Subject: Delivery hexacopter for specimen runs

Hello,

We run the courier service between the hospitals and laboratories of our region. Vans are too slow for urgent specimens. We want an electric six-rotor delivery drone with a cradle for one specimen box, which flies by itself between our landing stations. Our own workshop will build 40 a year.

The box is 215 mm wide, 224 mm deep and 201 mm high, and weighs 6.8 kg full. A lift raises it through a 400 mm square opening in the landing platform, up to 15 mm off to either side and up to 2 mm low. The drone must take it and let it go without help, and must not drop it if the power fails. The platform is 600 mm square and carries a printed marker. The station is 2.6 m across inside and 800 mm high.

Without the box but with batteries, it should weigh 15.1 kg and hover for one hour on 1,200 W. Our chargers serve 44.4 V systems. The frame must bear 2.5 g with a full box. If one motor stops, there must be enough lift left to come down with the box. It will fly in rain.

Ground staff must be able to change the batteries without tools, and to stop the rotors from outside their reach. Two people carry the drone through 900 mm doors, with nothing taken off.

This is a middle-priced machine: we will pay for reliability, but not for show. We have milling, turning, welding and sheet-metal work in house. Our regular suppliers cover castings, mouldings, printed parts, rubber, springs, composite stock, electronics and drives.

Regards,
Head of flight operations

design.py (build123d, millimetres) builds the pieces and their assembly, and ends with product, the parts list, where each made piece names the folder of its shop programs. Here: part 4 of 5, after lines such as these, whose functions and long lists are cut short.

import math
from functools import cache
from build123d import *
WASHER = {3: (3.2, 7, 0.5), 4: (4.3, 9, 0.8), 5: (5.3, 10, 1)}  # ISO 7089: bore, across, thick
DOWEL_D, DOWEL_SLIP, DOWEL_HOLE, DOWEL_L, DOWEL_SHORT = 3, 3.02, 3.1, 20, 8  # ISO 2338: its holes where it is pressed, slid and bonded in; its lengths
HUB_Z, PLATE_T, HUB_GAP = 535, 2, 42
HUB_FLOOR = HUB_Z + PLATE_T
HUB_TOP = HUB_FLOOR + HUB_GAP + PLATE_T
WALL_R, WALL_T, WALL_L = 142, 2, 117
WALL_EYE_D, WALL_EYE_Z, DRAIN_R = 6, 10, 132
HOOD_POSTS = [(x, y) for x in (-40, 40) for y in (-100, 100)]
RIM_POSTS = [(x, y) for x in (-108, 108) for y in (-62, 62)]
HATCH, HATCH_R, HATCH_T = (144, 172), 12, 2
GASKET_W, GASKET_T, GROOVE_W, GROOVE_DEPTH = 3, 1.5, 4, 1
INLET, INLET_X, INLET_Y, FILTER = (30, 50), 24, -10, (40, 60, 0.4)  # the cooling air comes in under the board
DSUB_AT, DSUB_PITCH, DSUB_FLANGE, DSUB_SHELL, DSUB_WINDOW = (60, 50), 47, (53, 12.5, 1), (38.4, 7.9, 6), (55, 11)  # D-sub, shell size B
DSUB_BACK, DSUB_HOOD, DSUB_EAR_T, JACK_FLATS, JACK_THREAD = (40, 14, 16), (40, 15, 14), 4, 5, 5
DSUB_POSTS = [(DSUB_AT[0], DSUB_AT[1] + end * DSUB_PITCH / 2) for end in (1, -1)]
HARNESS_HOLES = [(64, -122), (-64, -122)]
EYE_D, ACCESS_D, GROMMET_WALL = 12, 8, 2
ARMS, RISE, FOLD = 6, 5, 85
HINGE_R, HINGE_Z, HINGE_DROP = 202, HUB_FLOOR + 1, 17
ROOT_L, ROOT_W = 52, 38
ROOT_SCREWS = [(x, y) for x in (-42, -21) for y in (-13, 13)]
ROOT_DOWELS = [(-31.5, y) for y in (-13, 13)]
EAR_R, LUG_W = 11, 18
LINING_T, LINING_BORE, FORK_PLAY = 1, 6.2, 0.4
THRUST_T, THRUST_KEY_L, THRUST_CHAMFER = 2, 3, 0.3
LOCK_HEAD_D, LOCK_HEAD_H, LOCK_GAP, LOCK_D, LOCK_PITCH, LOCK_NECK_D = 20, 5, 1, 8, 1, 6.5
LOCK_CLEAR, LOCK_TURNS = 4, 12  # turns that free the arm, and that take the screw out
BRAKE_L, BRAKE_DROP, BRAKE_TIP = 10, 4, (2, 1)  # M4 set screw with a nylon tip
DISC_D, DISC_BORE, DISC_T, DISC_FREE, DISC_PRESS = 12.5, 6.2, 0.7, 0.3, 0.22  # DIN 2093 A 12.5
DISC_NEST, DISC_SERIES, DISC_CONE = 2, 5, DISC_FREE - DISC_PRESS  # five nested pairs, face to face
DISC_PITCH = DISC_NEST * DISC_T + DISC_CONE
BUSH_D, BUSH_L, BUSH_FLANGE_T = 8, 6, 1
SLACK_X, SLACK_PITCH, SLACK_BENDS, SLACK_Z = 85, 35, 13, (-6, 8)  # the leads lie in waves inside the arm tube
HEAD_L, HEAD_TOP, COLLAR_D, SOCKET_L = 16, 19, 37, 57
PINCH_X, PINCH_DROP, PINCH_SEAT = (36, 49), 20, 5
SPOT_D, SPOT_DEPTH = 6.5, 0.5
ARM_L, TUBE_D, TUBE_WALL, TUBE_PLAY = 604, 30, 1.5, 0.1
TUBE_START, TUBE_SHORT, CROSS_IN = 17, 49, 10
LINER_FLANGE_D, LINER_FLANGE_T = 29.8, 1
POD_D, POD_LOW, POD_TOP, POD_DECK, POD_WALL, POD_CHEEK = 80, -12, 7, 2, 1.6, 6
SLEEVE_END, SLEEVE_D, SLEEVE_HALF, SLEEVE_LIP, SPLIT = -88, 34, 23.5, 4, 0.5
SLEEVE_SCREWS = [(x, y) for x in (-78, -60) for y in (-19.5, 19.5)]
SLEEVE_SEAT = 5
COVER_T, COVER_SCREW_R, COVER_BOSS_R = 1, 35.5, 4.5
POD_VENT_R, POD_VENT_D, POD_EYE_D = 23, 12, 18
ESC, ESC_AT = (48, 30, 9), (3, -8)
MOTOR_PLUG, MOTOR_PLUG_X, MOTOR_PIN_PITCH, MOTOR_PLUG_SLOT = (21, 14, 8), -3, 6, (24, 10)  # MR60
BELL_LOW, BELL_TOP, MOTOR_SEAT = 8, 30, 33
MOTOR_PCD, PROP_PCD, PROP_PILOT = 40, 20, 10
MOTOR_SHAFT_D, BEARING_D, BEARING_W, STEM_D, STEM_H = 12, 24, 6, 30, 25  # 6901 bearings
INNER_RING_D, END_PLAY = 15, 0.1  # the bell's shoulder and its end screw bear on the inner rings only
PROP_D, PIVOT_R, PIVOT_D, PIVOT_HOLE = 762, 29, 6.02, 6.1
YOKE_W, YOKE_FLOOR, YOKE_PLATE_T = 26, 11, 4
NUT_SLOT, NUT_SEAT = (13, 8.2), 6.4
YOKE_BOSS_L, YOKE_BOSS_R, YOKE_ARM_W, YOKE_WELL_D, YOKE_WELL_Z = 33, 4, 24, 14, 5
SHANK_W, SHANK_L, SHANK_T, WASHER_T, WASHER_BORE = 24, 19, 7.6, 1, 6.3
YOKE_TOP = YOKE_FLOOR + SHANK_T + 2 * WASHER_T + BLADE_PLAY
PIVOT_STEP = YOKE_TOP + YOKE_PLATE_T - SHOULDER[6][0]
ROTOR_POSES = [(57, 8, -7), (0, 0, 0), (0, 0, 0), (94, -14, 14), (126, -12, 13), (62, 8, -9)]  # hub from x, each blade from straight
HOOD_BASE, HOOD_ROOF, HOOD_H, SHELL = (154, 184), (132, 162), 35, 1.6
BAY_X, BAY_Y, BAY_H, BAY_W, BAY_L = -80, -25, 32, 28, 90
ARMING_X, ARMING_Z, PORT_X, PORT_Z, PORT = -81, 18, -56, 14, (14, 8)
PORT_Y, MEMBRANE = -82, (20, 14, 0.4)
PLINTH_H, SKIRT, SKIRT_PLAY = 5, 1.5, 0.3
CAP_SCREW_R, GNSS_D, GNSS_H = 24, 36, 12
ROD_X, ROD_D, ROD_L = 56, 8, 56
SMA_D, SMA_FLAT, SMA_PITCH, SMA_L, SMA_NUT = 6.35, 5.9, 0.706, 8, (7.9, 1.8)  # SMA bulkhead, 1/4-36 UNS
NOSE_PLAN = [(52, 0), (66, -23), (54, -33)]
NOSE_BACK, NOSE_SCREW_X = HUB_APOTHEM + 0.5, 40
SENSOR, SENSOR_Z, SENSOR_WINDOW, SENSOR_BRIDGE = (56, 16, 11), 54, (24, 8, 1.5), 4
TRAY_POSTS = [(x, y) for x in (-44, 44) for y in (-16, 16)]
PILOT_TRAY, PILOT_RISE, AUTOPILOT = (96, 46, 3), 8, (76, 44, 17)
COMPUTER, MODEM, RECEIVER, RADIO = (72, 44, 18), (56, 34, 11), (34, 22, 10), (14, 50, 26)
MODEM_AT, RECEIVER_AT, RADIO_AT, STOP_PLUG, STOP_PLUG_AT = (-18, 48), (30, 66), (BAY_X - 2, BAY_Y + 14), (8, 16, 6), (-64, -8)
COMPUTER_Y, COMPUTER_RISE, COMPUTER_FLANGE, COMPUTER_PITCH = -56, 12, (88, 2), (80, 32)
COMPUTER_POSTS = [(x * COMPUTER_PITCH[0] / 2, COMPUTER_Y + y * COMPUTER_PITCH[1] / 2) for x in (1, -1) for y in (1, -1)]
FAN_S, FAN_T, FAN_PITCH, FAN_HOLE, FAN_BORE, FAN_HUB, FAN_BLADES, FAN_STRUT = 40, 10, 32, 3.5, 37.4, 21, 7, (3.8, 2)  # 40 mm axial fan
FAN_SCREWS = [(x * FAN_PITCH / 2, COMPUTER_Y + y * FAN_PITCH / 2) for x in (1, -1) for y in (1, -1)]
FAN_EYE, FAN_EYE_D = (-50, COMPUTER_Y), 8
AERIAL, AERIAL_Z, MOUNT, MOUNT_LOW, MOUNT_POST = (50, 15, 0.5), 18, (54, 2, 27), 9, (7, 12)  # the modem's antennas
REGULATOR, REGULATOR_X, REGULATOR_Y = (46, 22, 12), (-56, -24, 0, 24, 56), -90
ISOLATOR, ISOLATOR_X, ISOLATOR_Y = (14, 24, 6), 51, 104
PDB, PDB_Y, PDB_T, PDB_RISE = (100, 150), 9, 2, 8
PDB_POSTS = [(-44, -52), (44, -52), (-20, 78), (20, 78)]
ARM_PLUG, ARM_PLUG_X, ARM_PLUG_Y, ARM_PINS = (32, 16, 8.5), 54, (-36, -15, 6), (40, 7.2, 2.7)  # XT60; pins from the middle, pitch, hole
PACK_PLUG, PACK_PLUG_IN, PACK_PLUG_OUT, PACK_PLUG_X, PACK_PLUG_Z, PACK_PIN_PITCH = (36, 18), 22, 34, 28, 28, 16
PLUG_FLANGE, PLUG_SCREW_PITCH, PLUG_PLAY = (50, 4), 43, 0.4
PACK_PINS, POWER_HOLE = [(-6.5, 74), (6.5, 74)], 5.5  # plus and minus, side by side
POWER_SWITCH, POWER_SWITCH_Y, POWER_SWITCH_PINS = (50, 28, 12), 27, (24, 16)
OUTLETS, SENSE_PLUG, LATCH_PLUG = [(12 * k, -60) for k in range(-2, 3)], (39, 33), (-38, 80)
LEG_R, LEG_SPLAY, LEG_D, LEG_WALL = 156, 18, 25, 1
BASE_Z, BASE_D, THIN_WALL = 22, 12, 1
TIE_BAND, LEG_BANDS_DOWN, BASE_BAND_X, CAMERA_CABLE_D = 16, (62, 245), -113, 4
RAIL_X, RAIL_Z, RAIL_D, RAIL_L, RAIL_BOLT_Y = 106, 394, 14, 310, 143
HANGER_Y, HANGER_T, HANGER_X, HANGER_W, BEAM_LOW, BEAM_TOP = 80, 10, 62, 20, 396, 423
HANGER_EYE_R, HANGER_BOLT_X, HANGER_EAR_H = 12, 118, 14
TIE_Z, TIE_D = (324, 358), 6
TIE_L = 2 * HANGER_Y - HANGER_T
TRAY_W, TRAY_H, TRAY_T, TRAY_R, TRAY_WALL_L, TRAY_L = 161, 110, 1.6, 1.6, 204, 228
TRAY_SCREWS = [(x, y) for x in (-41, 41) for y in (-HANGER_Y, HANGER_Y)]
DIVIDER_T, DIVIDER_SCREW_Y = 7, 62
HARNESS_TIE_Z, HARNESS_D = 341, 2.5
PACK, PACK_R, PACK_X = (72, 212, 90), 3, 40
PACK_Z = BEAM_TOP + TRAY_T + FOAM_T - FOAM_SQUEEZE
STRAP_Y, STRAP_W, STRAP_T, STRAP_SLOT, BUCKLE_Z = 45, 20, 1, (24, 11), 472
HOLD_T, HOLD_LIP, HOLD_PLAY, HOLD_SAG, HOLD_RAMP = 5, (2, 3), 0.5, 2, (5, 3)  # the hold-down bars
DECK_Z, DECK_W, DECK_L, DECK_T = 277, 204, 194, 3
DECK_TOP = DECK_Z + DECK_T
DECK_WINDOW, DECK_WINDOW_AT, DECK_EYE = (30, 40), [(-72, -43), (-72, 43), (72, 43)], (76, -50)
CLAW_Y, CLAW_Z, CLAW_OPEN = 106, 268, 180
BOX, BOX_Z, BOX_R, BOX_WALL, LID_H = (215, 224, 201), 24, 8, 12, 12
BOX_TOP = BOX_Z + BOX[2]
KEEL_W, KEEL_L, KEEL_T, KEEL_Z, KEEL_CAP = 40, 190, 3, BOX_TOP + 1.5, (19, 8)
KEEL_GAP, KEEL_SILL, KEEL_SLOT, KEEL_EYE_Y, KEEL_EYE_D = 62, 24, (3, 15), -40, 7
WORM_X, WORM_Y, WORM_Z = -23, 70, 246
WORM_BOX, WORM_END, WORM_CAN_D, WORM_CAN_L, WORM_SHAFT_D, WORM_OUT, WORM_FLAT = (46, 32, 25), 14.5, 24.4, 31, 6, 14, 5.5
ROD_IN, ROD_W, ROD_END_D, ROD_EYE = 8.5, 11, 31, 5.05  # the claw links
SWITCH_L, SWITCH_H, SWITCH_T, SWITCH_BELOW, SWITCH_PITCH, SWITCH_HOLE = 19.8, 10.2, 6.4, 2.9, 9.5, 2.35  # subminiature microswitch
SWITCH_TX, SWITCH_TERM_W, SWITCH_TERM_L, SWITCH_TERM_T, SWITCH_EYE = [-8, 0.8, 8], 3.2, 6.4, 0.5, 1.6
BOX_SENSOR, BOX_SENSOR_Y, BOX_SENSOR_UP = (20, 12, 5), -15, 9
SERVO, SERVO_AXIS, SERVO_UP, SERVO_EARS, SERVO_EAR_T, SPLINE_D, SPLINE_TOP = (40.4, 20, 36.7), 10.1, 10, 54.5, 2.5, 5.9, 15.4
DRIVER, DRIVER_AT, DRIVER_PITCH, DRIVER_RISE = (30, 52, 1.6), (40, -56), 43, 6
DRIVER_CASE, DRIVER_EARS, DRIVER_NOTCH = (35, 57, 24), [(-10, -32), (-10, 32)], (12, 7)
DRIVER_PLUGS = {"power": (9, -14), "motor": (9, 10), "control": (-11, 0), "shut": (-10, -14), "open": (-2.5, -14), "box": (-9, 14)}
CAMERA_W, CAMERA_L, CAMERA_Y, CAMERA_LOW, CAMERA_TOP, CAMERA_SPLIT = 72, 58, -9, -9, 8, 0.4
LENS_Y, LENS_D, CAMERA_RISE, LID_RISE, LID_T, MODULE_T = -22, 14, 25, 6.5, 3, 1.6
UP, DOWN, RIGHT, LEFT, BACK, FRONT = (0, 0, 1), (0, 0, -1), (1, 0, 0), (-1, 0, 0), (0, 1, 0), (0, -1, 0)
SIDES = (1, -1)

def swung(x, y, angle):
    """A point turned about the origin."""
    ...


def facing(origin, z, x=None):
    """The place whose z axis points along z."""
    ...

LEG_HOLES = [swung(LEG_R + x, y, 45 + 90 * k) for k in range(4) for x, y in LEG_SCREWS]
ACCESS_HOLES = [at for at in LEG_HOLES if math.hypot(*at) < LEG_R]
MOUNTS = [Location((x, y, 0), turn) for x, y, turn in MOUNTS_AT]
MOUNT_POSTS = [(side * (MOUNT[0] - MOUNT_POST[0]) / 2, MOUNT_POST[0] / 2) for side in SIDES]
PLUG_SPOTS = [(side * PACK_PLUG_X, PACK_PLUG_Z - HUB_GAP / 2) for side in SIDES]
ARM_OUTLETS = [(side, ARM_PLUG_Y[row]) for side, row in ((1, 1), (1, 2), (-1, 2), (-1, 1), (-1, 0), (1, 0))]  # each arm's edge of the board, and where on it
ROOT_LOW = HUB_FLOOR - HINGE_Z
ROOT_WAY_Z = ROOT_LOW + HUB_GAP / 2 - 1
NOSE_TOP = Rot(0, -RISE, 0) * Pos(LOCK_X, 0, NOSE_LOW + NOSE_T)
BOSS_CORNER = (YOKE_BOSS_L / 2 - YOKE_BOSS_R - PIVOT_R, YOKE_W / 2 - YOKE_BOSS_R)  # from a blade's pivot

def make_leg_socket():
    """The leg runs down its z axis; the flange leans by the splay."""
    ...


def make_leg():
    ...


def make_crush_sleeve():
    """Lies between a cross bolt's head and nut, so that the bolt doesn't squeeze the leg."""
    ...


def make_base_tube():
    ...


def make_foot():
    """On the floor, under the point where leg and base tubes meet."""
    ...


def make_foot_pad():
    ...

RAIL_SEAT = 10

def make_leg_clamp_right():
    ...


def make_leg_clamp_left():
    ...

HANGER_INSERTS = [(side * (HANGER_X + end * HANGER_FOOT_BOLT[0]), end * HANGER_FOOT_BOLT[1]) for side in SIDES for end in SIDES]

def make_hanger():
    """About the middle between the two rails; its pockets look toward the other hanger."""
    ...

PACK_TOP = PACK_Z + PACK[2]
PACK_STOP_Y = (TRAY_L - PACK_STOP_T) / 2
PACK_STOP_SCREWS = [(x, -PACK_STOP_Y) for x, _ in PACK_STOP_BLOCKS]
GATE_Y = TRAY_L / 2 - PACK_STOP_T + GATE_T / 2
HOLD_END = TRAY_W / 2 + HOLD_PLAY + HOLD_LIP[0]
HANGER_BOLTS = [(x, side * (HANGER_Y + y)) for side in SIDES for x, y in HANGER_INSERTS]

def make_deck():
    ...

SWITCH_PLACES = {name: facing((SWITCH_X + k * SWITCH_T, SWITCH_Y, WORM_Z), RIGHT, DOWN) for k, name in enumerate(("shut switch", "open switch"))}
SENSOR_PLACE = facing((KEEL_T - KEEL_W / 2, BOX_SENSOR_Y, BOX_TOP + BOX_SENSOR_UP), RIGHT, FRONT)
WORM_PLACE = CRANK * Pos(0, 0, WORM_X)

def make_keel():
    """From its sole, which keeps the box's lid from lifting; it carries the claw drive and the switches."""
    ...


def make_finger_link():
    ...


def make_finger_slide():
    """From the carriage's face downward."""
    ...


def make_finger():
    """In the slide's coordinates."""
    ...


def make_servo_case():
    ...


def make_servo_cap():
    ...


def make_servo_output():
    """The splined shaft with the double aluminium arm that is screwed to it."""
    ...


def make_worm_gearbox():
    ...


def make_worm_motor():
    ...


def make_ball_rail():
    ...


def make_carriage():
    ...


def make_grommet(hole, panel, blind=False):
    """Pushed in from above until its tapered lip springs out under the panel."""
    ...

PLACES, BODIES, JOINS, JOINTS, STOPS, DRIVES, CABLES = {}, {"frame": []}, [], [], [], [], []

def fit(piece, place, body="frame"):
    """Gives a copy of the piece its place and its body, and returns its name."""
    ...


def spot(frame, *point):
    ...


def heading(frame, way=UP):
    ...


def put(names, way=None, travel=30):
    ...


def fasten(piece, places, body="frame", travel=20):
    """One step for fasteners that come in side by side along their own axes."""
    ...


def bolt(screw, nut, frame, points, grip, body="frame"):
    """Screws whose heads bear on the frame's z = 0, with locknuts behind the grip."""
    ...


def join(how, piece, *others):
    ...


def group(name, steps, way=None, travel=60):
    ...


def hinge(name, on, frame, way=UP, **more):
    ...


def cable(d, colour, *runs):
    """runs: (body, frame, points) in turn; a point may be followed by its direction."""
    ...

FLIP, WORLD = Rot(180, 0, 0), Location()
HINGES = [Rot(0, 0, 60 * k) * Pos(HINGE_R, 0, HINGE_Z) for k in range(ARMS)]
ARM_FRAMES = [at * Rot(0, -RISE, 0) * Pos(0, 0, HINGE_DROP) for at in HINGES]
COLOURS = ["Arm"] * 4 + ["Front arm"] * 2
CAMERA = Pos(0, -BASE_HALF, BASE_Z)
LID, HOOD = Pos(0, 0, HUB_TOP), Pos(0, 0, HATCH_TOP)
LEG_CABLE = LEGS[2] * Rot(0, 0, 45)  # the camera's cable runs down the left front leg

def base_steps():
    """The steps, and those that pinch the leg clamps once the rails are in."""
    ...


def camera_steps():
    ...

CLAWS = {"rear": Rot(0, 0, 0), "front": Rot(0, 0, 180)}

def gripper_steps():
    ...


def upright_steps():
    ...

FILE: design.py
def cradle_steps(pinches):
    frames = [turn * Pos(0, HANGER_Y, RAIL_Z) for turn in CLAWS.values()]
    ties = [(side * HANGER_X, z) for side in SIDES for z in TIE_Z]
    hangers = [fit("Hanger", at) for at in frames]
    steps = group("gripper", gripper_steps())
    for hanger, at in zip(hangers, frames):
        melts = [fasten("Insert M4", [at * Pos(x, 0, BEAM_TOP - RAIL_Z) for x, _ in TRAY_SCREWS[::2]], travel=8),
                 fasten("Insert M3", [at * Pos(*p, DECK_TOP - RAIL_Z) * FLIP for p in HANGER_INSERTS], travel=8)]
        join("press", hanger, *melts[0]["put"], *melts[1]["put"])  # melted in
        steps += group(hanger.lower(), [put(hanger), *melts], UP)
    steps.append(fasten("Button screw M3x8", [Pos(*p, DECK_Z) * FLIP for p in HANGER_BOLTS]))
    for x, z in ties:
        steps.append(put(fit("Hanger tie", facing((x, -TIE_L / 2, z), BACK)), (math.copysign(1, x), 0, 0)))
    steps += [fasten("Button screw M3x16", [facing((x, side * (HANGER_Y + HANGER_T / 2), z), (0, side, 0)) for x, z in ties]) for side in SIDES]
    tie = fit("Harness tie", CLAWS["front"] * Pos(-HANGER_X, HANGER_Y, HARNESS_TIE_Z))
    join("tie", tie, hangers[1])
    steps = [{"group": "cradle", "steps": [*steps, {"put": [tie], "in_place": "tied"}]}, put("@cradle", DOWN, 430)]
    rails = [fit("Cradle rail", facing((side * RAIL_X, -RAIL_L / 2, RAIL_Z), BACK, UP)) for side in SIDES]
    steps.append(put(rails, FRONT, RAIL_L + 10))
    for hanger, at in zip(hangers, frames):
        steps.append(fasten("Dowel 3x20", [at * Pos(side * RAIL_X, 0, DOWEL_L / 2) * FLIP for side in SIDES], travel=30))
        join("clamp", hanger, *rails)
        join("glue", hanger, *steps[-1]["put"])
    steps += bolt("Button screw M3x25", "Locknut M3", Pos(0, 0, RAIL_Z - RAIL_SEAT) * FLIP, [(x * RAIL_X, y * RAIL_BOLT_Y) for x in SIDES for y in SIDES], 2 * RAIL_SEAT)
    steps += pinches + bolt("Button screw M3x20", "Locknut M3", Pos(0, 0, RAIL_Z + HANGER_EAR_H / 2), [(x * HANGER_BOLT_X, y * HANGER_Y) for x in SIDES for y in SIDES], HANGER_EAR_H)
    tray = Pos(0, 0, BEAM_TOP)
    shelf, foams = fit("Battery tray", tray), [fit("Battery foam", tray * Pos(side * PACK_X, 0, TRAY_T)) for side in SIDES]
    join("glue", shelf, *foams)
    bars = [fit("Hold-down bar", Pos(0, side * STRAP_Y, PACK_TOP)) for side in SIDES]
    straps = [fit("Battery strap", Rot(0, 0, angle) * Pos(0, STRAP_Y, BEAM_TOP)) for angle in (0, 180)]
    for strap, bar in zip(straps, bars):
        join("tie", strap, shelf, bar)
    return steps + [*group("battery bay", [put(shelf), put(fit("Bay divider", tray), UP, 120), put(foams, UP, 120), put(fit("Pack stop", tray * Pos(0, -PACK_STOP_Y, TRAY_T)), UP),
                                           fasten("Tapping screw 2.9x9.5", [tray * Pos(*p) * FLIP for p in [(0, -DIVIDER_SCREW_Y), (0, DIVIDER_SCREW_Y), *PACK_STOP_SCREWS]])], UP, 130),
                    fasten("Button screw M4x8", [tray * Pos(x, y, TRAY_T) for x, y in TRAY_SCREWS]),
                    {"put": bars, "path": [[0, 0, HOLD_LIP[1] - HOLD_SAG + HOLD_PLAY], [2 * HOLD_END + 10, 0, 0]]}, {"put": straps, "in_place": "threaded"}]


PDB_TOP = HUB_FLOOR + PDB_RISE + PDB_T
REGULATORS = ["Regulator 5 V", "Regulator 5 V", "Regulator 12 V", "Regulator 12 V", "Regulator 7.4 V"]  # in the order of the board's outlets
AVIONICS = {"Modem": MODEM_AT, "Receiver": RECEIVER_AT, "Telemetry radio": RADIO_AT, "Stop plug": STOP_PLUG_AT}
DSUB = Pos(*DSUB_AT, HUB_FLOOR + HUB_GAP) * Rot(0, 0, 90)
DSUB_SEAT = DSUB_FLANGE[2] + DSUB_SHELL[2]
FAN = facing((0, COMPUTER_Y, HUB_TOP), DOWN, BACK)
NOSE = Pos(0, -NOSE_BACK, HUB_Z)
WALLS = [Rot(0, 0, 60 * k) * facing((0, WALL_T / 2 - WALL_R, HUB_FLOOR + HUB_GAP / 2), FRONT, RIGHT) for k in range(ARMS)]


def hub_steps():
    floor, rear = Pos(0, 0, HUB_FLOOR), WALLS[ARMS // 2]
    root_screws = [at * Pos(x, y) for at in HINGES for x, y in ROOT_SCREWS]
    plate, board = fit("Lower plate", Pos(0, 0, HUB_Z)), fit("Distribution board", Pos(0, 0, PDB_TOP - PDB_T))
    plugs = [fit("Arm plug", Pos(side * ARM_PLUG_X, y, PDB_TOP)) for side, y in ARM_OUTLETS]
    switch = fit("Power switch", Pos(0, POWER_SWITCH_Y, PDB_TOP))
    regulators = [fit(name, floor * Pos(x, REGULATOR_Y) * Rot(0, 0, 90)) for name, x in zip(REGULATORS, REGULATOR_X)]
    isolators = [fit("Data isolator", floor * Pos(side * ISOLATOR_X, ISOLATOR_Y)) for side in SIDES]
    filters = [fit("Inlet mesh", floor * Pos(side * INLET_X, INLET_Y)) for side in SIDES]
    posts, jacks = HOOD_POSTS + RIM_POSTS + DSUB_POSTS, [DSUB * Pos(end * DSUB_PITCH / 2, 0, DSUB_FLANGE[2]) for end in SIDES]
    grommets = [fit("Harness grommet", floor * Pos(*p)) for p in HARNESS_HOLES]
    join("solder", board, switch, *plugs)  # each socket is drawn as one with its lead's plug, which pulls out
    join("glue", plate, *regulators, *isolators, *filters)  # foam tape
    for grommet in grommets:
        join("snap", grommet, plate)
    roots, under_board = [], [Pos(*p, HUB_Z) * FLIP for p in PDB_POSTS]
    for colour, at in zip(COLOURS, HINGES):
        root, dowels = fit(f"{colour} root", at), fasten("Dowel 3x8", [at * Pos(*p, ROOT_LOW - PLATE_T + DOWEL_SHORT) * FLIP for p in ROOT_DOWELS])
        join("press", root, *dowels["put"])
        roots += group(root.lower(), [put(root), dowels], UP)
    steps = group("hub floor", [
        put(plate), put(grommets + filters, UP, 10), *roots, fasten("Button screw M4x8", [Pos(0, 0, HUB_Z - HINGE_Z) * at * FLIP for at in root_screws]),
        fasten("Hub spacer", [floor * Pos(*p) for p in posts]), fasten("Standoff M3x8", [floor * Pos(*p) for p in PDB_POSTS]),
        fasten("Button screw M3x10", [Pos(*p, HUB_Z) * FLIP for p in posts]),
        fasten("Washer M3", under_board), fasten("Button screw M3x6", [at * Pos(0, 0, WASHER[3][2]) for at in under_board]),  # the washers keep each standoff's two screws apart
        *group("distribution board", [put(board), put([switch, *plugs], UP)], UP), fasten("Button screw M3x6", [Pos(*p, PDB_TOP) for p in PDB_POSTS]), put(regulators + isolators, UP),
        put(fit("Hatch socket", DSUB), UP), fasten("Jack post", jacks)], UP)
    steps.append(fasten("Button screw M4x8", [floor * Pos(*p) for p in LEG_HOLES]))
    nose, sensor = fit("Nose", NOSE), fit("Range sensor", NOSE * Pos(0, NOSE_PLAN[-1][1] + 2 + SENSOR[1] / 2, SENSOR_Z - SENSOR[2] / 2))
    join("glue", nose, sensor)  # foam tape
    steps += group("nose", [put(nose), put(sensor, FRONT), put(fit("Nose wall", WALLS[0]), BACK),
                            fasten("Tapping screw 2.9x9.5", [WALLS[0] * Pos(side * NOSE_SCREW_X, 0) * FLIP for side in SIDES])], UP, 80)
    steps += group("plug wall", [put(fit("Plug wall", rear)), put([fit("Battery plug", rear * Pos(*p)) for p in PLUG_SPOTS], FRONT, 50),
                                 fasten("Button screw M3x6", [rear * Pos(x + side * PLUG_SCREW_PITCH / 2, y, WALL_T) for x, y in PLUG_SPOTS for side in SIDES])], UP)
    steps.append(put([fit("Hub wall", WALLS[k]) for k in range(ARMS) if k % 3], UP, 60))
    lid, caps = fit("Upper plate", LID * FLIP), [fit("Access plug", LID * Pos(*p)) for p in ACCESS_HOLES]
    for cap in caps:
        join("snap", cap, lid)
    return steps + [put(lid, UP, 60), fasten("Button screw M4x8", [Pos(0, 0, HUB_TOP - HINGE_Z) * at for at in root_screws]),
                    fasten("Button screw M3x10", [LID * Pos(*p) for p in RIM_POSTS]), put(caps, UP, 10)]


def hood_steps():
    """The hatch is shut once the arms' leads are plugged in. The hood's three leads are plugged in while it is held above the cover."""
    cover, gasket, tray_z = fit("Hatch cover", LID), fit("Hatch gasket", LID * Pos(0, 0, GROOVE_DEPTH)), PILOT_RISE + PILOT_TRAY[2]
    tray, pilot = fit("Autopilot tray", HOOD * Pos(0, 0, PILOT_RISE)), fit("Autopilot", HOOD * Pos(0, 0, tray_z))
    units, grommet = [fit(name, HOOD * Pos(*at)) for name, at in AVIONICS.items()], fit("Fan grommet", HOOD * Pos(*FAN_EYE))
    computer, sink = (fit(name, HOOD * Pos(0, COMPUTER_Y, COMPUTER_RISE)) for name in ("Companion computer", "Heat sink"))
    join("glue", tray, pilot)  # foam tape
    join("glue", cover, gasket, *units)  # foam tape
    join("glue", computer, sink)  # thermal adhesive
    join("snap", grommet, cover)
    # The fan draws 5.5 m3/h through the hub and blows it onto the computer's sink: the air under the hood stays 10 K and the computer about 20 K over ambient
    steps = [put(cover), put(gasket, DOWN), put(grommet, UP, 10), put([fit("Fan frame", FAN), fit("Fan rotor", FAN, "fan")], DOWN),
             *bolt("Button screw M3x20", "Locknut M3", HOOD, FAN_SCREWS, HATCH_T + FAN_T),
             fasten("Standoff M3x8", [HOOD * Pos(*p) for p in TRAY_POSTS]), fasten("Standoff M3x12", [HOOD * Pos(*p) for p in COMPUTER_POSTS]),
             fasten("Button screw M3x6", [LID * Pos(*p) * FLIP for p in TRAY_POSTS + COMPUTER_POSTS]),
             put(tray, UP), fasten("Button screw M3x6", [HOOD * Pos(*p, tray_z) for p in TRAY_POSTS]), *group("computer", [put(computer), put(sink, DOWN)], UP),
             fasten("Button screw M3x6", [HOOD * Pos(*p, COMPUTER_RISE + COMPUTER_FLANGE[1]) for p in COMPUTER_POSTS]), put([pilot, *units], UP)]
    hinge("fan", "frame", FAN)
    for name, at in zip(("Cellular antenna", "Cellular antenna", "Beacon antenna"), MOUNTS):
        mount, aerial = fit("Antenna mount", HOOD * at), fit(name, HOOD * at * facing((0, 0, AERIAL_Z), FRONT, RIGHT))
        join("glue", mount, aerial)
        steps += group(mount.lower(), [put(mount), put(aerial, heading(at, FRONT), 10)], UP)
    steps.append(fasten("Tapping screw 2.9x9.5", [LID * at * Pos(*post) * FLIP for at in MOUNTS for post in MOUNT_POSTS]))
    steps = [*group("avionics", steps, UP), put(fit("Hatch plug", DSUB * Pos(0, 0, DSUB_SEAT)), UP),
             fasten("Button screw M3x8", [DSUB * Pos(end * DSUB_PITCH / 2, 0, DSUB_SEAT + DSUB_EAR_T) for end in SIDES])]
    roof, arming = HOOD * Pos(0, 0, HOOD_H), HOOD * facing((ARMING_X, BAY_Y - BAY_L / 2, ARMING_Z), FRONT, RIGHT)
    hood, puck, membrane = fit("Hood", HOOD), fit("Satellite antenna", roof), fit("Vent membrane", HOOD * facing((PORT_X, PORT_Y, PORT_Z), BACK, RIGHT))
    join("glue", hood, puck, membrane)  # foam tape
    steps += group("hood", [put(hood), put(membrane, BACK), put(puck, UP), put(fit("Antenna cap", roof), UP),
                            fasten("Tapping screw 2.9x9.5", [roof * Pos(*swung(CAP_SCREW_R, 0, 90 + 120 * k), -SHELL) * FLIP for k in range(3)]),
                            fasten("Rod antenna", [roof * Pos(ROD_X, 0)]), fasten("Antenna nut", [roof * Pos(ROD_X, 0, -SHELL) * FLIP]),
                            fasten("Arming switch", [arming]), fasten("Thin nut M12", [arming * Pos(0, 0, -SHELL) * FLIP])], UP)
    return steps + [fasten("Button screw M3x16", [HOOD * Pos(*p, PLINTH_H) for p in HOOD_POSTS])]

def arm_steps(k):
    frame, arm, rotor, lock = ARM_FRAMES[k], f"fold {k + 1}", f"rotor {k + 1}", f"lock {k + 1}"
    pod_at, pin_at, out = frame * Pos(ARM_L, 0), frame * Pos(0, 0, -HINGE_DROP), heading(frame, RIGHT)
    motor = pod_at * Pos(0, 0, POD_TOP)
    spun = motor * Rot(0, 0, ROTOR_POSES[k][0] - 60 * k)
    root, socket = f"{COLOURS[k]} root-{k % 4 + 1}", fit(f"{COLOURS[k]} socket", frame, arm)
    pipe = fit("Arm tube", frame * facing((TUBE_START + LINER_FLANGE_T, 0, 0), RIGHT, DOWN), arm)
    liners = [fit("Tube liner", frame * facing((TUBE_START, 0, 0), RIGHT, DOWN), arm), fit("Tube liner", pod_at * facing((-TUBE_SHORT, 0, 0), LEFT, BACK), arm)]
    pod, cap = fit("Motor pod", pod_at, arm), fit("Pod cap", pod_at * Pos(SLEEVE_END, 0) * FLIP, arm)
    cover, driver = fit("Pod cover", pod_at * Pos(0, 0, POD_LOW - COVER_T), arm), fit("Speed controller", pod_at * Pos(*ESC_AT, POD_LOW), arm)
    plug = fit("Motor plug", pod_at * Pos(MOTOR_PLUG_X, ESC_AT[1] + (ESC[1] + MOTOR_PLUG[1]) / 2, POD_LOW + (ESC[2] - MOTOR_PLUG[2]) / 2), arm)
    cheeks = [pin_at * facing((0, side * LUG_W / 2, 0), (0, side, 0)) for side in SIDES]
    bushes, linings = [fit("Hinge bush", at * Pos(0, 0, -BUSH_L), arm) for at in cheeks], [fit("Friction lining", at, arm) for at in cheeks]
    unit = [fit("Motor base", motor, arm), fit("Motor stator", motor, arm), fit("Motor bell", spun, rotor), fit("Motor magnets", spun, rotor),
            *[fit("Motor bearing", motor * Pos(0, 0, z), arm) for z in (0, STEM_H - BEARING_W)], fit("Motor end screw", spun * Pos(0, 0, -END_PLAY) * FLIP, rotor)]
    join("glue", pipe, *liners)
    join("clamp", pipe, socket, pod, cap)
    join("press", socket, *bushes)  # sold oversize for an H7 hole, and drawn as fitted
    join("glue", socket, *linings)
    join("glue", cover, driver)  # thermal adhesive: the cover is the controller's heat sink
    join("solder", driver, plug)  # the socket is drawn as one with the motor's plug, which pulls out
    steps = [put(pipe), put(liners[0], heading(frame, LEFT), 40), put(liners[1], out, 40), put(socket, heading(frame, LEFT), 50),
             *[put(ring, heading(at), 20) for ring, at in zip(bushes + linings, 2 * cheeks)],
             *[fasten("Button screw M3x8", [frame * facing((TUBE_START + CROSS_IN, side * (COLLAR_D / 2 - SPOT_DEPTH), 0), (0, side, 0))], arm) for side in SIDES],
             fasten("Cap screw M3x16", [frame * facing((x, PINCH_SEAT, -PINCH_DROP), BACK) for x in PINCH_X], arm),
             put(pod, out, 50), fasten("Button screw M3x6", [pod_at * Pos(-TUBE_SHORT - CROSS_IN, 0, SLEEVE_D / 2 - SPOT_DEPTH)], arm), put(cap, heading(frame, DOWN)),
             fasten("Cap screw M3x12", [pod_at * Pos(x, y, SLEEVE_SEAT) for x, y in SLEEVE_SCREWS], arm), put(unit, heading(frame)),
             fasten("Button screw M4x8", [motor * Pos(*swung(MOTOR_PCD / 2, 0, 45 + 90 * n), -POD_DECK) * FLIP for n in range(4)], arm),
             *group(f"controller {k + 1}", [put(cover), put(driver, heading(frame)), put(plug, heading(frame, BACK))], heading(frame, DOWN)),
             fasten("Button screw M3x8", [pod_at * Pos(*swung(COVER_SCREW_R, 0, 120 * n), POD_LOW - COVER_T) * FLIP for n in range(3)], arm)]
    lock_at, ear = HINGES[k] * NOSE_TOP, HINGES[k] * facing((0, -ROOT_W / 2, 0), FRONT)
    screw, brake = fasten("Lock screw", [lock_at], lock), fasten("Lock brake", [lock_at * facing((0, -LOCK_D / 2, -BRAKE_DROP), FRONT)])
    # The discs are pressed 1.1 mm and give 1.27 kN, 4 MPa on the linings: 5.7 N m at a friction of 0.3 against the arm's 4.3, with 0.3 mm for wear
    stack, plate_at = DISC_SERIES * DISC_PITCH, HINGES[k] * facing((0, LUG_W / 2 + LINING_T, 0), BACK, UP)
    discs = [ear * Pos(0, 0, n * DISC_PITCH + m * DISC_T) * (Pos(0, 0, DISC_T + DISC_CONE) * FLIP if n % 2 else WORLD) for n in range(DISC_SERIES) for m in range(DISC_NEST)]
    steps = [{"put": [fit("Thrust plate", plate_at)], "path": [heading(plate_at, (0, 0, -THRUST_KEY_L - 2)), heading(frame, (40, 0, 0))]}, *group(f"arm {k + 1}", steps, out),
             fasten("Hinge pin", [plate_at * Pos(0, 0, THRUST_T + THRUST_KEY_L)], travel=60), *[put(fit("Disc spring", at), heading(ear), 20) for at in discs],
             fasten("Washer M5", [ear * Pos(0, 0, stack)]), fasten("Locknut M5", [ear * Pos(0, 0, stack + WASHER[5][2])]), screw, brake]
    # On its feet the arms fold to 55 degrees and stay there; further down they reach below the feet, so the aircraft is lifted for it
    hinge(arm, "frame", pin_at, BACK, range=[0, FOLD], after={lock: LOCK_CLEAR * 360}, holds_by=[linings[1], root], lifted=True)
    JOINTS.append({"name": lock, "type": "screw", "on": "frame", "moves": lock, "at": spot(lock_at, 0, 0, 0), "axis": heading(frame), "pitch": LOCK_PITCH,
                   "range": [0, LOCK_TURNS * 360], "comes_out": True, "holds_by": [*brake["put"], *screw["put"]]})
    STOPS.extend({"joint": arm, "at": end, "between": [socket, root]} for end in (0, FOLD))
    hinge(rotor, arm, motor, DOWN if k % 2 else UP)
    DRIVES.append({"joint": rotor, "by": [unit[1], unit[2]], "rated": 1.8, "peak": 3.4, "speed": 19800})
    return steps, spun * Pos(0, 0, MOTOR_SEAT)


BLADE_SWING = round(math.degrees(math.atan2(BOSS_CORNER[1], BOSS_CORNER[0]) - math.asin((SHANK_W / 2 + YOKE_BOSS_R) / math.hypot(*BOSS_CORNER))), 1)


def propeller_steps(k, seat):
    rotor, up, down = f"rotor {k + 1}", heading(seat), heading(seat, DOWN)
    hub = fit("Propeller hub", seat, rotor)
    pivots = [seat * Rot(0, 0, 180 * n) * Pos(PIVOT_R, 0, YOKE_FLOOR) for n in range(2)]
    lower, upper = ([fit("Blade washer", at * Pos(0, 0, z), rotor) for at in pivots] for z in (0, WASHER_T + SHANK_T))
    blades = []
    for at, lag, letter, washer in zip(pivots, ROTOR_POSES[k][1:], "ab", upper):
        name = f"blade {k + 1}{letter}"
        blades.append(fit("Blade CW" if k % 2 else "Blade CCW", at * Pos(0, 0, WASHER_T + SHANK_T / 2) * Rot(0, 0, lag), name))
        ends = [-BLADE_SWING - lag, BLADE_SWING - lag]
        hinge(name, rotor, at, range=ends, holds_by=[washer, blades[-1]])
        STOPS.extend({"joint": name, "at": end, "between": [blades[-1], hub]} for end in ends)
    top = YOKE_TOP + YOKE_PLATE_T
    # The nuts lock the screws' shoulders on the hub and don't squeeze the blades; the wave washers alone give the friction, 0.08 N m
    steps = [put(fit("Propeller plate", seat * Pos(0, 0, YOKE_TOP), rotor)), fasten("Shoulder screw 6x16", [at * Pos(0, 0, PIVOT_STEP - YOKE_FLOOR) for at in pivots], rotor, 30),
             put([fit("Wave washer", at * Pos(0, 0, SHANK_T + 2 * WASHER_T), rotor) for at in pivots], down), put(upper, down), put(blades, down), put(lower, down), put(hub, down),
             fasten("Locknut M5", [at * Pos(0, 0, NUT_SEAT - YOKE_FLOOR) * FLIP for at in pivots], rotor)]
    return [*group(f"propeller {k + 1}", steps, up), fasten("Button screw M3x30", [seat * Pos(*swung(PROP_PCD / 2, 0, 45 + 90 * n), top) for n in range(4)], rotor, 35)]


def load_steps():
    """The packs slide in level from behind, under the slack straps and their bars; then the gate is set and the straps are drawn tight."""
    packs, seat = [fit("Battery", Pos(side * PACK_X, 0, PACK_Z)) for side in SIDES], Pos(0, GATE_Y, BEAM_TOP + TRAY_T)
    gate, melt = fit("Pack gate", seat), fasten("Insert M4", [seat * FLIP], travel=8)
    join("press", gate, *melt["put"])  # melted in
    for k, pack in enumerate(packs):
        join("rests", pack, f"Battery foam-{k + 1}")  # shut in by stop, gate, wall and divider, and drawn down by the straps through their bars
    return [put(packs, BACK, PACK[1] + 120), *group("pack gate", [put(gate), melt], UP, 20), fasten("Thumb screw", [seat * Pos(0, 0, -TRAY_T) * FLIP])]


def box_steps():
    parts = [fit("Box tub", Pos(0, 0, BOX_Z), "box"), fit("Box lid", Pos(0, 0, BOX_TOP - LID_H), "box")]
    JOINTS.append({"name": "box", "type": "slide", "on": "frame", "moves": "box", "at": [0, 0, BOX_Z], "axis": list(DOWN), "range": [0, BOX_TOP],
                   "after": {"claws": CLAW_OPEN}, "loose": True})
    return [put(parts, DOWN, 240)]


ORDER, PINCHES = base_steps()
ORDER += [*cradle_steps(PINCHES), *hub_steps(), *camera_steps()]
SEATS = []
for index in range(ARMS):
    some, seat = arm_steps(index)
    ORDER += some
    SEATS.append(seat)
ORDER += [*hood_steps(), *[step for index, seat in enumerate(SEATS) for step in propeller_steps(index, seat)]]
ORDER += [*load_steps(), *box_steps(), *upright_steps()]


# Rails and what hangs on them
#   44.4 V, 48 A hovering loaded, 216 A for seconds with all motors at their peak: two 6S packs in series, each with a slow 150 A fuse,
#     by 8 AWG and two plugs in the hub's rear wall (180 A, 300 A for seconds) to the distribution board and its shunts
#     behind the power switch, every drive:
#       six speed controllers, 60 A each: a 40 A fuse, an XT60 and a 14 AWG pair, and a signal lead from the autopilot; three phase leads and an MR60 to each motor, 36 A at its peak
#       12 V, 5 A: claw board (DRV8871, set to 0.4 A, which is 2 N m) for the worm motor, 0.3 A at its rated torque
#       7.4 V, 5 A: finger servo, 3 A stalled; its pulse comes from the autopilot through the regulator's lead
#     ahead of the power switch, the avionics:
#       5 V, 5 A, twice: either alone feeds the autopilot, and through it satellite antenna, receiver and telemetry radio;
#         range sensor, box sensor, data isolators and the claw board's inputs hang on its current-limited outputs
#       12 V, 5 A: companion computer, which feeds its fan (0.08 A) and, over USB, the modem and the landing camera
#     each of the five regulators has its own 3 A fuse, plug and pair
#   The two microswitches and the box sensor reach the autopilot through the claw board, by plugs of two (open), four (shut) and three poles (box), which can't be swapped; the modem has two cellular antennas and one for its beacon
#   Each pack's monitor reports its cells and thermistor through its plug's signal pins and a data isolator, since the left pack's minus stands 25 V above ground;
#     the autopilot won't arm on unequal packs, and no pack opens the string itself
#   Stop: on the ground the power switch conducts only while its loop is closed through the latching button and the receiver's own stop output, so either cuts all eight drives
#     without the autopilot; the radio does so from outside the rotors' reach, and is kept at stop while anyone works at the hood or the box
#   In flight a latching relay on the distribution board bridges that loop and needs no current to hold, so a lost link, a receiver's reset or a broken lead cuts nothing.
#     The autopilot sets it at take-off, and resets it at touchdown or on a stop command by radio, telemetry or modem; the button's second contact resets it directly, and blocks its setting
#     The receiver's second output does the same beside that contact; only a received stop command closes it, and it stays open on a lost link or without power
#   All leads between hub and hatch cover pass one 44-way D-sub, where their signal grounds share contacts
#   A lead of two or more cores in one sheath is drawn as one cable, and the small keyed plugs on the units are left out
PILOT_END, PILOT_SIDE, PILOT_Z = AUTOPILOT[0] / 2, AUTOPILOT[1] / 2, PILOT_RISE + PILOT_TRAY[2] + 7
BOARD_TOP, NOTCH_Z = DECK_Z - DRIVER_CASE[2] + DRIVER_RISE + DRIVER[2], DECK_Z - DRIVER_NOTCH[1] / 2
BEND, LOW_LANE, MID_LANE, TOP_LANE = 3.2, 565, 569.5, 575.5  # a lead's bends, in diameters; the levels at which leads cross the hub
LINK_BOW, LINK_SAG = 26, 13  # of the lead that joins the packs in series


def wire(d, colour, *points):
    cable(d, colour, ("frame", WORLD, points))


def bowed(d, *points):
    """Straight runs from point to point with round corners, for a lead of this diameter; each point comes with its direction."""
    points, radius = [Vector(p) for p in points], BEND * d
    ways = [(b - a).normalized() for a, b in zip(points, points[1:])]
    run = [(points[0], ways[0])]
    for corner, before, after in zip(points[1:], ways, ways[1:]):
        half = math.radians(before.get_angle(after)) / 2
        reach, bulge = radius * math.tan(half), (after - before).normalized() * radius * (1 / math.cos(half) - 1)
        run += [(corner - before * reach, before), (corner + bulge, (before + after).normalized()), (corner + after * reach, after)]
    kept = [now for last, now in zip(run, run[1:]) if min((now[0] - other).length for other in (last[0], points[-1])) > d / 2]
    return [(*at, tuple(way)) for at, way in (run[0], *kept, (points[-1], ways[-1]))]


def laid(d, colour, frame, *points):
    cable(d, colour, ("frame", frame, bowed(d, *points)))


def socket_pin(side, y, z):
    """Where a lead enters the left or right side of the hatch socket."""
    return DSUB_AT[0] + side * DSUB_BACK[1] / 2, DSUB_AT[1] + y, z


def signal_way(k):
    """From the hatch socket, close under the cover, to where an arm's signal lead turns toward its root."""
    side, y, reach = ((1, -14, 82), (-1, 17.5, 77), (-1, 11.5, 71), (-1, 8.5, 70), (-1, 5.5, 60), (-1, 2.5, 56))[k]
    start, (turn_x, turn_y) = socket_pin(side, y, TOP_LANE), swung(reach, 0, 60 * k)
    corner = [] if k in (1, 2) else [(turn_x, start[1], TOP_LANE)]
    return bowed(1.8, start, *corner, (turn_x, turn_y, TOP_LANE), (*swung(reach + 20, 0, 60 * k), TOP_LANE))


def into_board(plug, side, across, aside=0):
    """Through the notch in one side of the claw board's case, and over a bow down into one of its plugs."""
    x, y = (a + b for a, b in zip(DRIVER_AT, DRIVER_PLUGS[plug]))
    wall = DRIVER_AT[0] + side * DRIVER_CASE[0] / 2, DRIVER_AT[1] + across
    return (*wall, NOTCH_Z - 1), (x + (wall[0] - x) / 3 + aside, y + (wall[1] - y) / 3, NOTCH_Z - 3), (x + aside, y, BOARD_TOP, DOWN)


def arm_cables(k):
    arm, radial, pod = f"fold {k + 1}", Rot(0, 0, 60 * k), ARM_FRAMES[k] * Pos(ARM_L, 0)
    way, plug, esc_end, esc_z = HINGE_Z + ROOT_WAY_Z, PDB_TOP + ARM_PLUG[2] / 2, ESC_AT[0] - ESC[0] / 2, POD_LOW + ESC[2] / 2
    waves = lambda y, z: [(SLACK_X + SLACK_PITCH * n, y, z + SLACK_Z[n % 2], RIGHT) for n in range(SLACK_BENDS)]  # with the bow in the hub, the slack that the fold takes up
    in_arm = lambda y, z: [(arm, ARM_FRAMES[k], [(30, y, z, RIGHT), (55, y, z, RIGHT), *waves(y, z)]), (arm, pod, [(-75, y, z, RIGHT)])]
    (side, row), ahead = ARM_OUTLETS[k], (0, 1, 1, 0, -1, -1)[k]
    mouth, turn = side * (ARM_PLUG_X + ARM_PLUG[0] / 2), 18
    for y, colour in ((ARM_PINS[1] / 2, "red"), (-ARM_PINS[1] / 2, "black")):
        bend = [(mouth + side * turn - ahead * y, row + ahead * turn, plug + 3, (0, ahead, 0))] if ahead else []
        bend += [(side * 71 - y, 72, way + 3)] if ahead > 0 else []  # round the hatch socket's post
        slack = [(122, y, way + 5, RIGHT), (HINGE_R - ROOT_L, y, way - 3, RIGHT), (HINGE_R - 25, y, way - 3, RIGHT)]
        cable(3.5, colour, ("frame", WORLD, [(mouth, row + side * y, plug, (side, 0, 0)), *bend]), ("frame", radial, slack), *in_arm(y, -3),
              (arm, pod, [(esc_end, ESC_AT[1] / 2 + y, esc_z, RIGHT)]))
    cable(1.8, "white", ("frame", WORLD, signal_way(k)), ("frame", radial, [(126, 0, way + 14), (HINGE_R - ROOT_L, 0, way + 2, RIGHT), (HINGE_R - 25, 0, way + 2, RIGHT)]),
          *in_arm(0, 1.5), (arm, pod, [(esc_end, ESC_AT[1] / 2, esc_z + 2.5, RIGHT)]))
    plug_end, over = ESC_AT[1] + ESC[1] / 2 + MOTOR_PLUG[1], POD_TOP - BEND * 2.4
    for n in (-1, 0, 1):  # the motor's leads lie in a loop over the controller, so that they are plugged in with the cover 70 below the pod
        x, out = MOTOR_PLUG_X - n * MOTOR_PIN_PITCH, 2.6 * n
        cable(2.4, "black", (arm, pod, bowed(2.4, (x, plug_end, esc_z), (x, 32 + out, esc_z), (16 + out / 2, 31.5 + out, over - 2), (24 + out, 16, over), (24 + out, -POD_VENT_R - out, over),
                                             (0, -POD_VENT_R - out, over), (0, -POD_VENT_R - out, POD_TOP))))


def pack_cables():
    """The link between the outer poles runs against the two feeds, so that their fields cancel at the compass."""
    wall_y, plug_z, loop, lead = WALL_R - WALL_T / 2, HUB_FLOOR + PACK_PLUG_Z, 30, 6.5
    inside, outside, near, far = wall_y - PACK_PLUG_IN, wall_y + PACK_PLUG_OUT, PACK_PLUG_X - PACK_PIN_PITCH / 2, PACK_PLUG_X + PACK_PIN_PITCH / 2
    for side in SIDES:
        for d, pole, under, colour in ((lead, 1, 0, "red"), (lead, -1, 0, "black"), (2.5, 0, 4, "white")):
            x, low = side * PACK_PLUG_X + pole * (lead + 0.1) / 2, plug_z - 2 * loop - under
            wire(d, colour, (x + 8 * side, PACK[1] / 2, low, BACK), (x, outside, low, BACK), (x, outside + loop + under, plug_z - loop, UP),
                 (side * PACK_PLUG_X + pole * PACK_PIN_PITCH / 2, outside, plug_z + under, FRONT))
        x, top, high = side * ISOLATOR_X, HUB_FLOOR + ISOLATOR[2], plug_z + 6.5
        laid(1.8, "white", WORLD, (side * PACK_PLUG_X, inside, high), (side * PACK_PLUG_X, ISOLATOR_Y + 7, high), (x, ISOLATOR_Y + 7, high), (x, ISOLATOR_Y + 7, top))
        lane, pin = (MID_LANE, socket_pin(1, 14, MID_LANE)) if side > 0 else (TOP_LANE, socket_pin(-1, 14.5, TOP_LANE))
        way = [(78, 86, lane), (78, pin[1], lane)] if side > 0 else [(-32, pin[1], lane)]
        laid(1.8, "white", WORLD, (x - side * 3, ISOLATOR_Y - 9, top), (x - side * 3, ISOLATOR_Y - 9, lane), *way, pin)
    for (x, y), colour in zip(PACK_PINS, ("red", "black")):
        pole = math.copysign(near, x)
        laid(lead, colour, WORLD, (pole, inside, plug_z), (pole, inside - 5, plug_z), (x, y, plug_z + 6.5), (x, y, PDB_TOP))
    laid(lead, "blue", WORLD, (far, inside, plug_z), (far, inside - LINK_BOW, plug_z), (0, inside - LINK_BOW, plug_z - LINK_SAG), (-far, inside - LINK_BOW, plug_z), (-far, inside, plug_z))


def hub_cables():
    top, inlet_y, outlet_y = HUB_FLOOR + REGULATOR[2], REGULATOR_Y + 15, REGULATOR_Y - 3
    for unit_x, (x, y) in zip(REGULATOR_X, OUTLETS):
        for pole, colour in ((-1, "red"), (1, "black")):
            aside = pole * (unit_x - x) / 16
            start, end = (x + 1.25 * pole, y), (unit_x + 1.25 * pole, inlet_y + aside)
            laid(1.8, colour, WORLD, (*start, PDB_TOP), (*start, top + 9 - aside), (*end, top + 9 - aside), (*end, top))
    for n, unit_x in enumerate(REGULATOR_X[:3]):  # the avionics' three supplies
        x, y, pin = 32 + 4 * n, outlet_y + 11 - 4 * n, socket_pin(-1, -4 * n, MID_LANE)
        laid(2.5, "red", WORLD, (unit_x, y, top), (unit_x, y, MID_LANE), (x, y, MID_LANE), (x, pin[1], MID_LANE), pin)
    pin, eye_z = socket_pin(-1, -12, MID_LANE), HUB_FLOOR + HUB_GAP / 2 + WALL_EYE_Z
    wire(2.5, "black", *bowed(2.5, pin, (44, pin[1], MID_LANE), (44, outlet_y - 1, eye_z), (0, outlet_y - 1, eye_z), (0, -WALL_R, eye_z)),
         (0, -NOSE_BACK - 4, HUB_TOP - 4, UP), (0, -NOSE_BACK + NOSE_PLAN[-1][1] + 2 + SENSOR[1], HUB_Z + SENSOR_Z, FRONT))
    pin = socket_pin(-1, SENSE_PLUG[1] - DSUB_AT[1], LOW_LANE)
    laid(1.8, "white", WORLD, (*SENSE_PLUG, PDB_TOP), (*SENSE_PLUG, LOW_LANE), pin)  # current and voltage
    pin = socket_pin(-1, 13, MID_LANE)
    laid(2.5, "red", WORLD, (*LATCH_PLUG, PDB_TOP), (*LATCH_PLUG, MID_LANE), (LATCH_PLUG[0], pin[1], MID_LANE), pin)  # the stop loop and the relay's coils
    claw_x, servo_x = REGULATOR_X[3:]
    pin = socket_pin(1, -16, LOW_LANE)
    laid(1.8, "white", WORLD, pin, (74, pin[1], LOW_LANE), (74, -50, LOW_LANE), (servo_x + 7, inlet_y - 6, LOW_LANE), (servo_x + 7, inlet_y - 6, top))  # the servo's pulse

    hole_x, hole_y = HARNESS_HOLES[0]
    drop = lambda x, y: ((hole_x + x + 3, hole_y + y, PACK_Z + 60, DOWN), (hole_x + x - 2, hole_y + y - 1, BEAM_TOP, DOWN))
    to_hole = lambda x, y, z: ((hole_x + x, hole_y + y, z), (hole_x + x, hole_y + y, HUB_Z - 4))
    for x in (-1.3, 0, 1.3):  # the servo's pulse, plus and minus
        start = [(servo_x - 7 + x, REGULATOR_Y - 19, top), (servo_x - 7 + x, REGULATOR_Y - 19, top + 5.5), (servo_x - 7 + x, hole_y + 2.2, top + 3 + x)]
        wire(1.2, "white", *bowed(1.2, *start, *to_hole(x, 2.2, top - 2 + x)), *drop(x, 2.2), (44 + x, -HANGER_Y - 8, BEAM_LOW - 8), (24 + x, -34, 352), (2 + x, SERVO_AXIS + 11, 317),
             (x, SERVO_AXIS, DECK_TOP + 25, FRONT))
    pin = socket_pin(1, -8, MID_LANE)
    power = [(claw_x, REGULATOR_Y - 14, top), (claw_x, REGULATOR_Y - 14, top + 9), (claw_x, hole_y - 1.2, top + 6), *to_hole(-1.6, -1.2, top - 1)]
    control = [pin, (78, pin[1], MID_LANE), (78, -62, MID_LANE), (49, -92, MID_LANE - 6), (44, hole_y + 2, top + 6), *to_hole(1.6, -1.2, top + 1)]
    for x, colour, start, plug in ((-1.6, "#3d1d18", power, "power"), (1.6, "black", control, "control")):
        tied = (HANGER_X + x, -HANGER_Y - (HANGER_T + HARNESS_D) / 2, HARNESS_TIE_Z, DOWN)
        eye_x, eye_y = DECK_EYE[0], DECK_EYE[1] + x
        to_case = [(HANGER_X + 7 + x, -HANGER_Y - 11, 320), (82 + x, -HANGER_Y - 2, 307), (80 + x, -62, 299), (eye_x + 1, eye_y, DECK_TOP, DOWN), (eye_x - 8, eye_y - 2, DECK_Z - 7)]
        wire(HARNESS_D, colour, *bowed(HARNESS_D, *start), *drop(x, -1.2), (HANGER_X + x, -HANGER_Y - 12, BEAM_LOW - 18), (HANGER_X + x, -HANGER_Y - 9, TIE_Z[1], DOWN), tied, *to_case,
             *into_board(plug, 1, x))

    (hole_x, hole_y), pin, lane_x = HARNESS_HOLES[1], socket_pin(-1, 7, LOW_LANE + 0.5), -32
    on_leg, on_base = (LEG_D + CAMERA_CABLE_D) / 2 + 0.5, (BASE_D + CAMERA_CABLE_D) / 2 + 0.5
    in_hub = bowed(CAMERA_CABLE_D, pin, (lane_x, *pin[1:]), (lane_x, outlet_y, LOW_LANE - 2), (lane_x, hole_y, top + 4), (hole_x, hole_y, top + 2), (hole_x, hole_y, HUB_Z - 2))
    cable(CAMERA_CABLE_D, "black", ("frame", WORLD, [*in_hub, (-74, -125, HUB_Z - 19), (-104, -135, HUB_Z - 28)]),
          ("frame", LEG_CABLE, [(on_leg, 0, -52, DOWN), (on_leg, 0, -75, DOWN), (on_leg + 2, 0, -110, DOWN), (on_leg + 5, 0, -150, DOWN), (on_leg, 0, -215, DOWN), (on_leg, 0, -275, DOWN), (on_leg, 0, -450, DOWN)]),
          ("frame", CAMERA, [(-211, -8, 52), (-199, -7, 22), (-180, -2, 14.5), (-163, 0, 11.5), (-140, 0, on_base, RIGHT), (-75, 0, on_base, RIGHT), (-24, CAMERA_Y + 4, CAMERA_TOP + CAMERA_RISE - 5, RIGHT)]))
    cable(1.5, "orange", ("frame", CAMERA, [(0, LENS_Y, CAMERA_TOP + MODULE_T + 3, UP), (0, CAMERA_Y - 8, CAMERA_TOP + CAMERA_RISE - 12, UP)]))

def hood_cables():
    """On the hatch cover, from whose top the heights count."""
    (plug_x, plug_y), plug_top = DSUB_AT, DSUB_SEAT + DSUB_HOOD[2] - PLATE_T - HATCH_T
    plug_side, plug_end, plug_z = plug_x - DSUB_HOOD[1] / 2, plug_y - DSUB_HOOD[0] / 2, plug_top - 3
    for d, colour, x, y in ((2.5, "red", 33, 36), (2.5, "red", 28, 40), (3.5, "white", 22, 45), (3.5, "black", 16, 50)):  # the autopilot's two supplies, its outputs and its inputs
        laid(d, colour, HOOD, (plug_side, y, plug_z), (x, y, PILOT_Z - 2), (x, PILOT_SIDE, PILOT_Z - 2))
    computer_end, computer_z = COMPUTER[0] / 2, COMPUTER_RISE + COMPUTER[2] / 2
    laid(CAMERA_CABLE_D, "black", HOOD, (plug_side + 2.5, plug_end, plug_z), (plug_side + 2.5, 0, plug_z - 2), (plug_side, COMPUTER_Y + 6, computer_z), (computer_end, COMPUTER_Y + 6, computer_z))
    laid(2.5, "red", HOOD, (plug_x + 5, plug_end, plug_z), (plug_x + 5, 10, plug_z), (plug_x - 3, -20, plug_z), (plug_x - 3, COMPUTER_Y - 4, computer_z), (computer_end, COMPUTER_Y - 4, computer_z))
    laid(2.5, "black", HOOD, (-PILOT_END, -12, computer_z), (-48, -12, computer_z), (-48, COMPUTER_Y + 16, computer_z), (-computer_end, COMPUTER_Y + 16, computer_z))
    (modem_x, modem_y), (receiver_x, receiver_y) = MODEM_AT, RECEIVER_AT
    modem_end = modem_x - MODEM[0] / 2
    laid(3, "black", HOOD, (-computer_end, COMPUTER_Y + 10, computer_z + 4), (-56, COMPUTER_Y + 10, computer_z + 4), (-56, -16, 13), (-58, modem_y - 8, 6), (modem_end, modem_y - 8, 6))  # USB
    for pole, colour in zip(SIDES, ("red", "black")):
        y = COMPUTER_Y + 0.7 * pole
        laid(1.2, colour, HOOD, (-FAN_S / 2, y, -HATCH_T - 1), (-FAN_S / 2 - 12, y, -HATCH_T - 1), (-42, y, -9), (FAN_EYE[0], y, -9), (FAN_EYE[0], y, computer_z), (-computer_end, y, computer_z))
    laid(1.8, "black", HOOD, (receiver_x - 12, receiver_y - 6, RECEIVER[2]), (receiver_x - 12, receiver_y - 6, PILOT_Z), (8, 44, PILOT_Z), (8, PILOT_SIDE, PILOT_Z))
    laid(1.8, "red", HOOD, (receiver_x + 6, plug_y + 14, RECEIVER[2]), (receiver_x + 6, plug_y + 14, plug_top + 7), (plug_x - 2, plug_y + 14, plug_top + 7), (plug_x - 2, plug_y + 14, plug_top))  # stop and reset outputs
    radio_side, (stop_x, stop_y), stop_z = RADIO_AT[0] + RADIO[0] / 2, STOP_PLUG_AT, STOP_PLUG[2] / 2
    laid(1.8, "black", HOOD, (-PILOT_END, 12, PILOT_Z), (-50, 12, PILOT_Z), (-62, -8, PILOT_Z), (radio_side, -8, PILOT_Z))
    laid(1.8, "red", HOOD, (stop_x, stop_y + STOP_PLUG[1] / 2, stop_z), (stop_x, 8, stop_z), (34, 8, stop_z), (34, plug_end + 4, stop_z + 3), (plug_side, plug_end + 4, stop_z + 3))
    feeds = [spot(at, 0, -AERIAL[2], AERIAL_Z) for at in MOUNTS]
    laid(1.2, "grey", HOOD, (modem_end + 6, modem_y + 12, MODEM[2]), (modem_end + 6, modem_y + 12, AERIAL_Z), (modem_end - 4, feeds[0][1], AERIAL_Z), feeds[0])
    laid(1.2, "grey", HOOD, (modem_x + 14, modem_y + 4, MODEM[2]), (modem_x + 14, modem_y + 4, AERIAL_Z), (feeds[1][0], modem_y + 14, AERIAL_Z), feeds[1])
    laid(1.2, "grey", HOOD, (0, modem_y - MODEM[1] / 2, 6), (0, -28, 6), (50, -28, 6), (50, feeds[2][1], 6), (50, feeds[2][1], AERIAL_Z - 5), (feeds[2][0], feeds[2][1], AERIAL_Z - 5))

    # The hood's own three leads lie in loops, which let it rise 90 while they are plugged in or pulled
    over, under = HOOD_H - BEND * 1.8, HOOD_H - SMA_L - BEND * 1.8
    laid(1.8, "black", HOOD, (0, 0, HOOD_H), (0, 0, over), (0, 64, over), (-50, 64, over - 2), (-50, 36, computer_z), (-14, 36, computer_z), (-14, PILOT_SIDE, computer_z))
    laid(1.8, "black", HOOD, (ROD_X, 0, HOOD_H - SMA_L), (ROD_X, 0, under - 2), (48, 58, under + 5), (6, 58, under + 5), (6, 28, under + 5), (-56, 28, under + 5), (-56, 6, under + 2), (radio_side, 6, under + 2))
    laid(1.8, "red", HOOD, (ARMING_X, BAY_Y - BAY_L / 2 + 14, ARMING_Z), (ARMING_X, -44, ARMING_Z), (-59, -44, ARMING_Z - 5), (-59, -74, ARMING_Z - 8), (-71, -74, stop_z + 2),
         (-71, -36, stop_z), (stop_x, -24, stop_z), (stop_x, stop_y - STOP_PLUG[1] / 2, stop_z))


def gripper_cables():
    over_link = lambda across: (ROD_IN, DRIVER_AT[1] + 4 + across, NOTCH_Z - 7)
    for pole, colour in ((1, "red"), (-1, "black")):
        x, _, z = spot(WORM_PLACE, 0, 0, -WORM_BOX[2] / 2)
        wire(1.5, colour, (x + 8 * pole, WORM_Y + WORM_END - WORM_BOX[0] - WORM_CAN_L, z, FRONT), (x + 2 * pole, -24, z, FRONT), (-KEEL_W / 2, KEEL_EYE_Y + pole, z, RIGHT),
             (-8, KEEL_EYE_Y - 2 + pole, z + 4), over_link(3.5 + pole), *into_board("motor", -1, 3.5 + pole, 1.2 * pole))
    shut, opened = (spot(place, SWITCH_TX[1], -SWITCH_BELOW - SWITCH_TERM_L, SWITCH_T / 2) for place in SWITCH_PLACES.values())
    leads = {"shut": [(*shut, FRONT), (shut[0], -38, shut[2] + 2)], "open": [(*opened, FRONT), (0, -36, opened[2] + 3)],
             "box": [(*spot(SENSOR_PLACE, 7, -BOX_SENSOR[1] / 2, BOX_SENSOR[2] / 2), UP), (-9, -32, 250)]}
    for (plug, start), across in zip(leads.items(), (-3.2, -1.4, 0.4)):
        wire(1.8, "black", *start, over_link(across), *into_board(plug, -1, across))


for index in range(ARMS):
    arm_cables(index)
pack_cables()
hub_cables()
hood_cables()
gripper_cables()

if __name__ == "__main__":
    assembly = Compound(children=[
        *[at * make_foot() for at in PLACES["Foot"]],  # Foot
        *[at * make_base_tube() for at in PLACES["Base tube"]],  # Base tube
        *[at * make_foot_pad() for at in PLACES["Foot pad"]],  # Foot pad
        *[at * make_leg() for at in PLACES["Leg"]],  # Leg
        *[at * make_leg_clamp_right() for at in PLACES["Right leg clamp"]],  # Right leg clamp
        *[at * make_leg_socket() for at in PLACES["Leg socket"]],  # Leg socket
        *[at * make_leg_clamp_left() for at in PLACES["Left leg clamp"]],  # Left leg clamp
        *[at * make_crush_sleeve() for at in PLACES["Crush sleeve"]],  # Crush sleeve
        *[at * make_hanger() for at in PLACES["Hanger"]],  # Hanger
        *[at * make_deck() for at in PLACES["Deck"]],  # Deck
        *[at * make_grommet(EYE_D, DECK_T) for at in PLACES["Deck grommet"]],  # Deck grommet
        *[at * make_servo_case() for at in PLACES["Servo case"]],  # Servo case
        *[at * make_servo_cap() for at in PLACES["Servo cap"]],  # Servo cap
        *[at * make_servo_output() for at in PLACES["Servo output"]],  # Servo output
        *[at * make_carriage() for at in PLACES["Carriage"]],  # Carriage
        *[at * make_ball_rail() for at in PLACES["Ball rail"]],  # Ball rail
        *[at * make_finger_slide() for at in PLACES["Finger slide"]],  # Finger slide
        *[at * make_finger() for at in PLACES["Finger"]],  # Finger
        *[at * make_finger_link() for at in PLACES["Finger link"]],  # Finger link
        *[at * make_keel() for at in PLACES["Keel"]],  # Keel
        *[at * make_worm_gearbox() for at in PLACES["Worm gearbox"]],  # Worm gearbox
        *[at * make_worm_motor() for at in PLACES["Worm motor"]],  # Worm motor
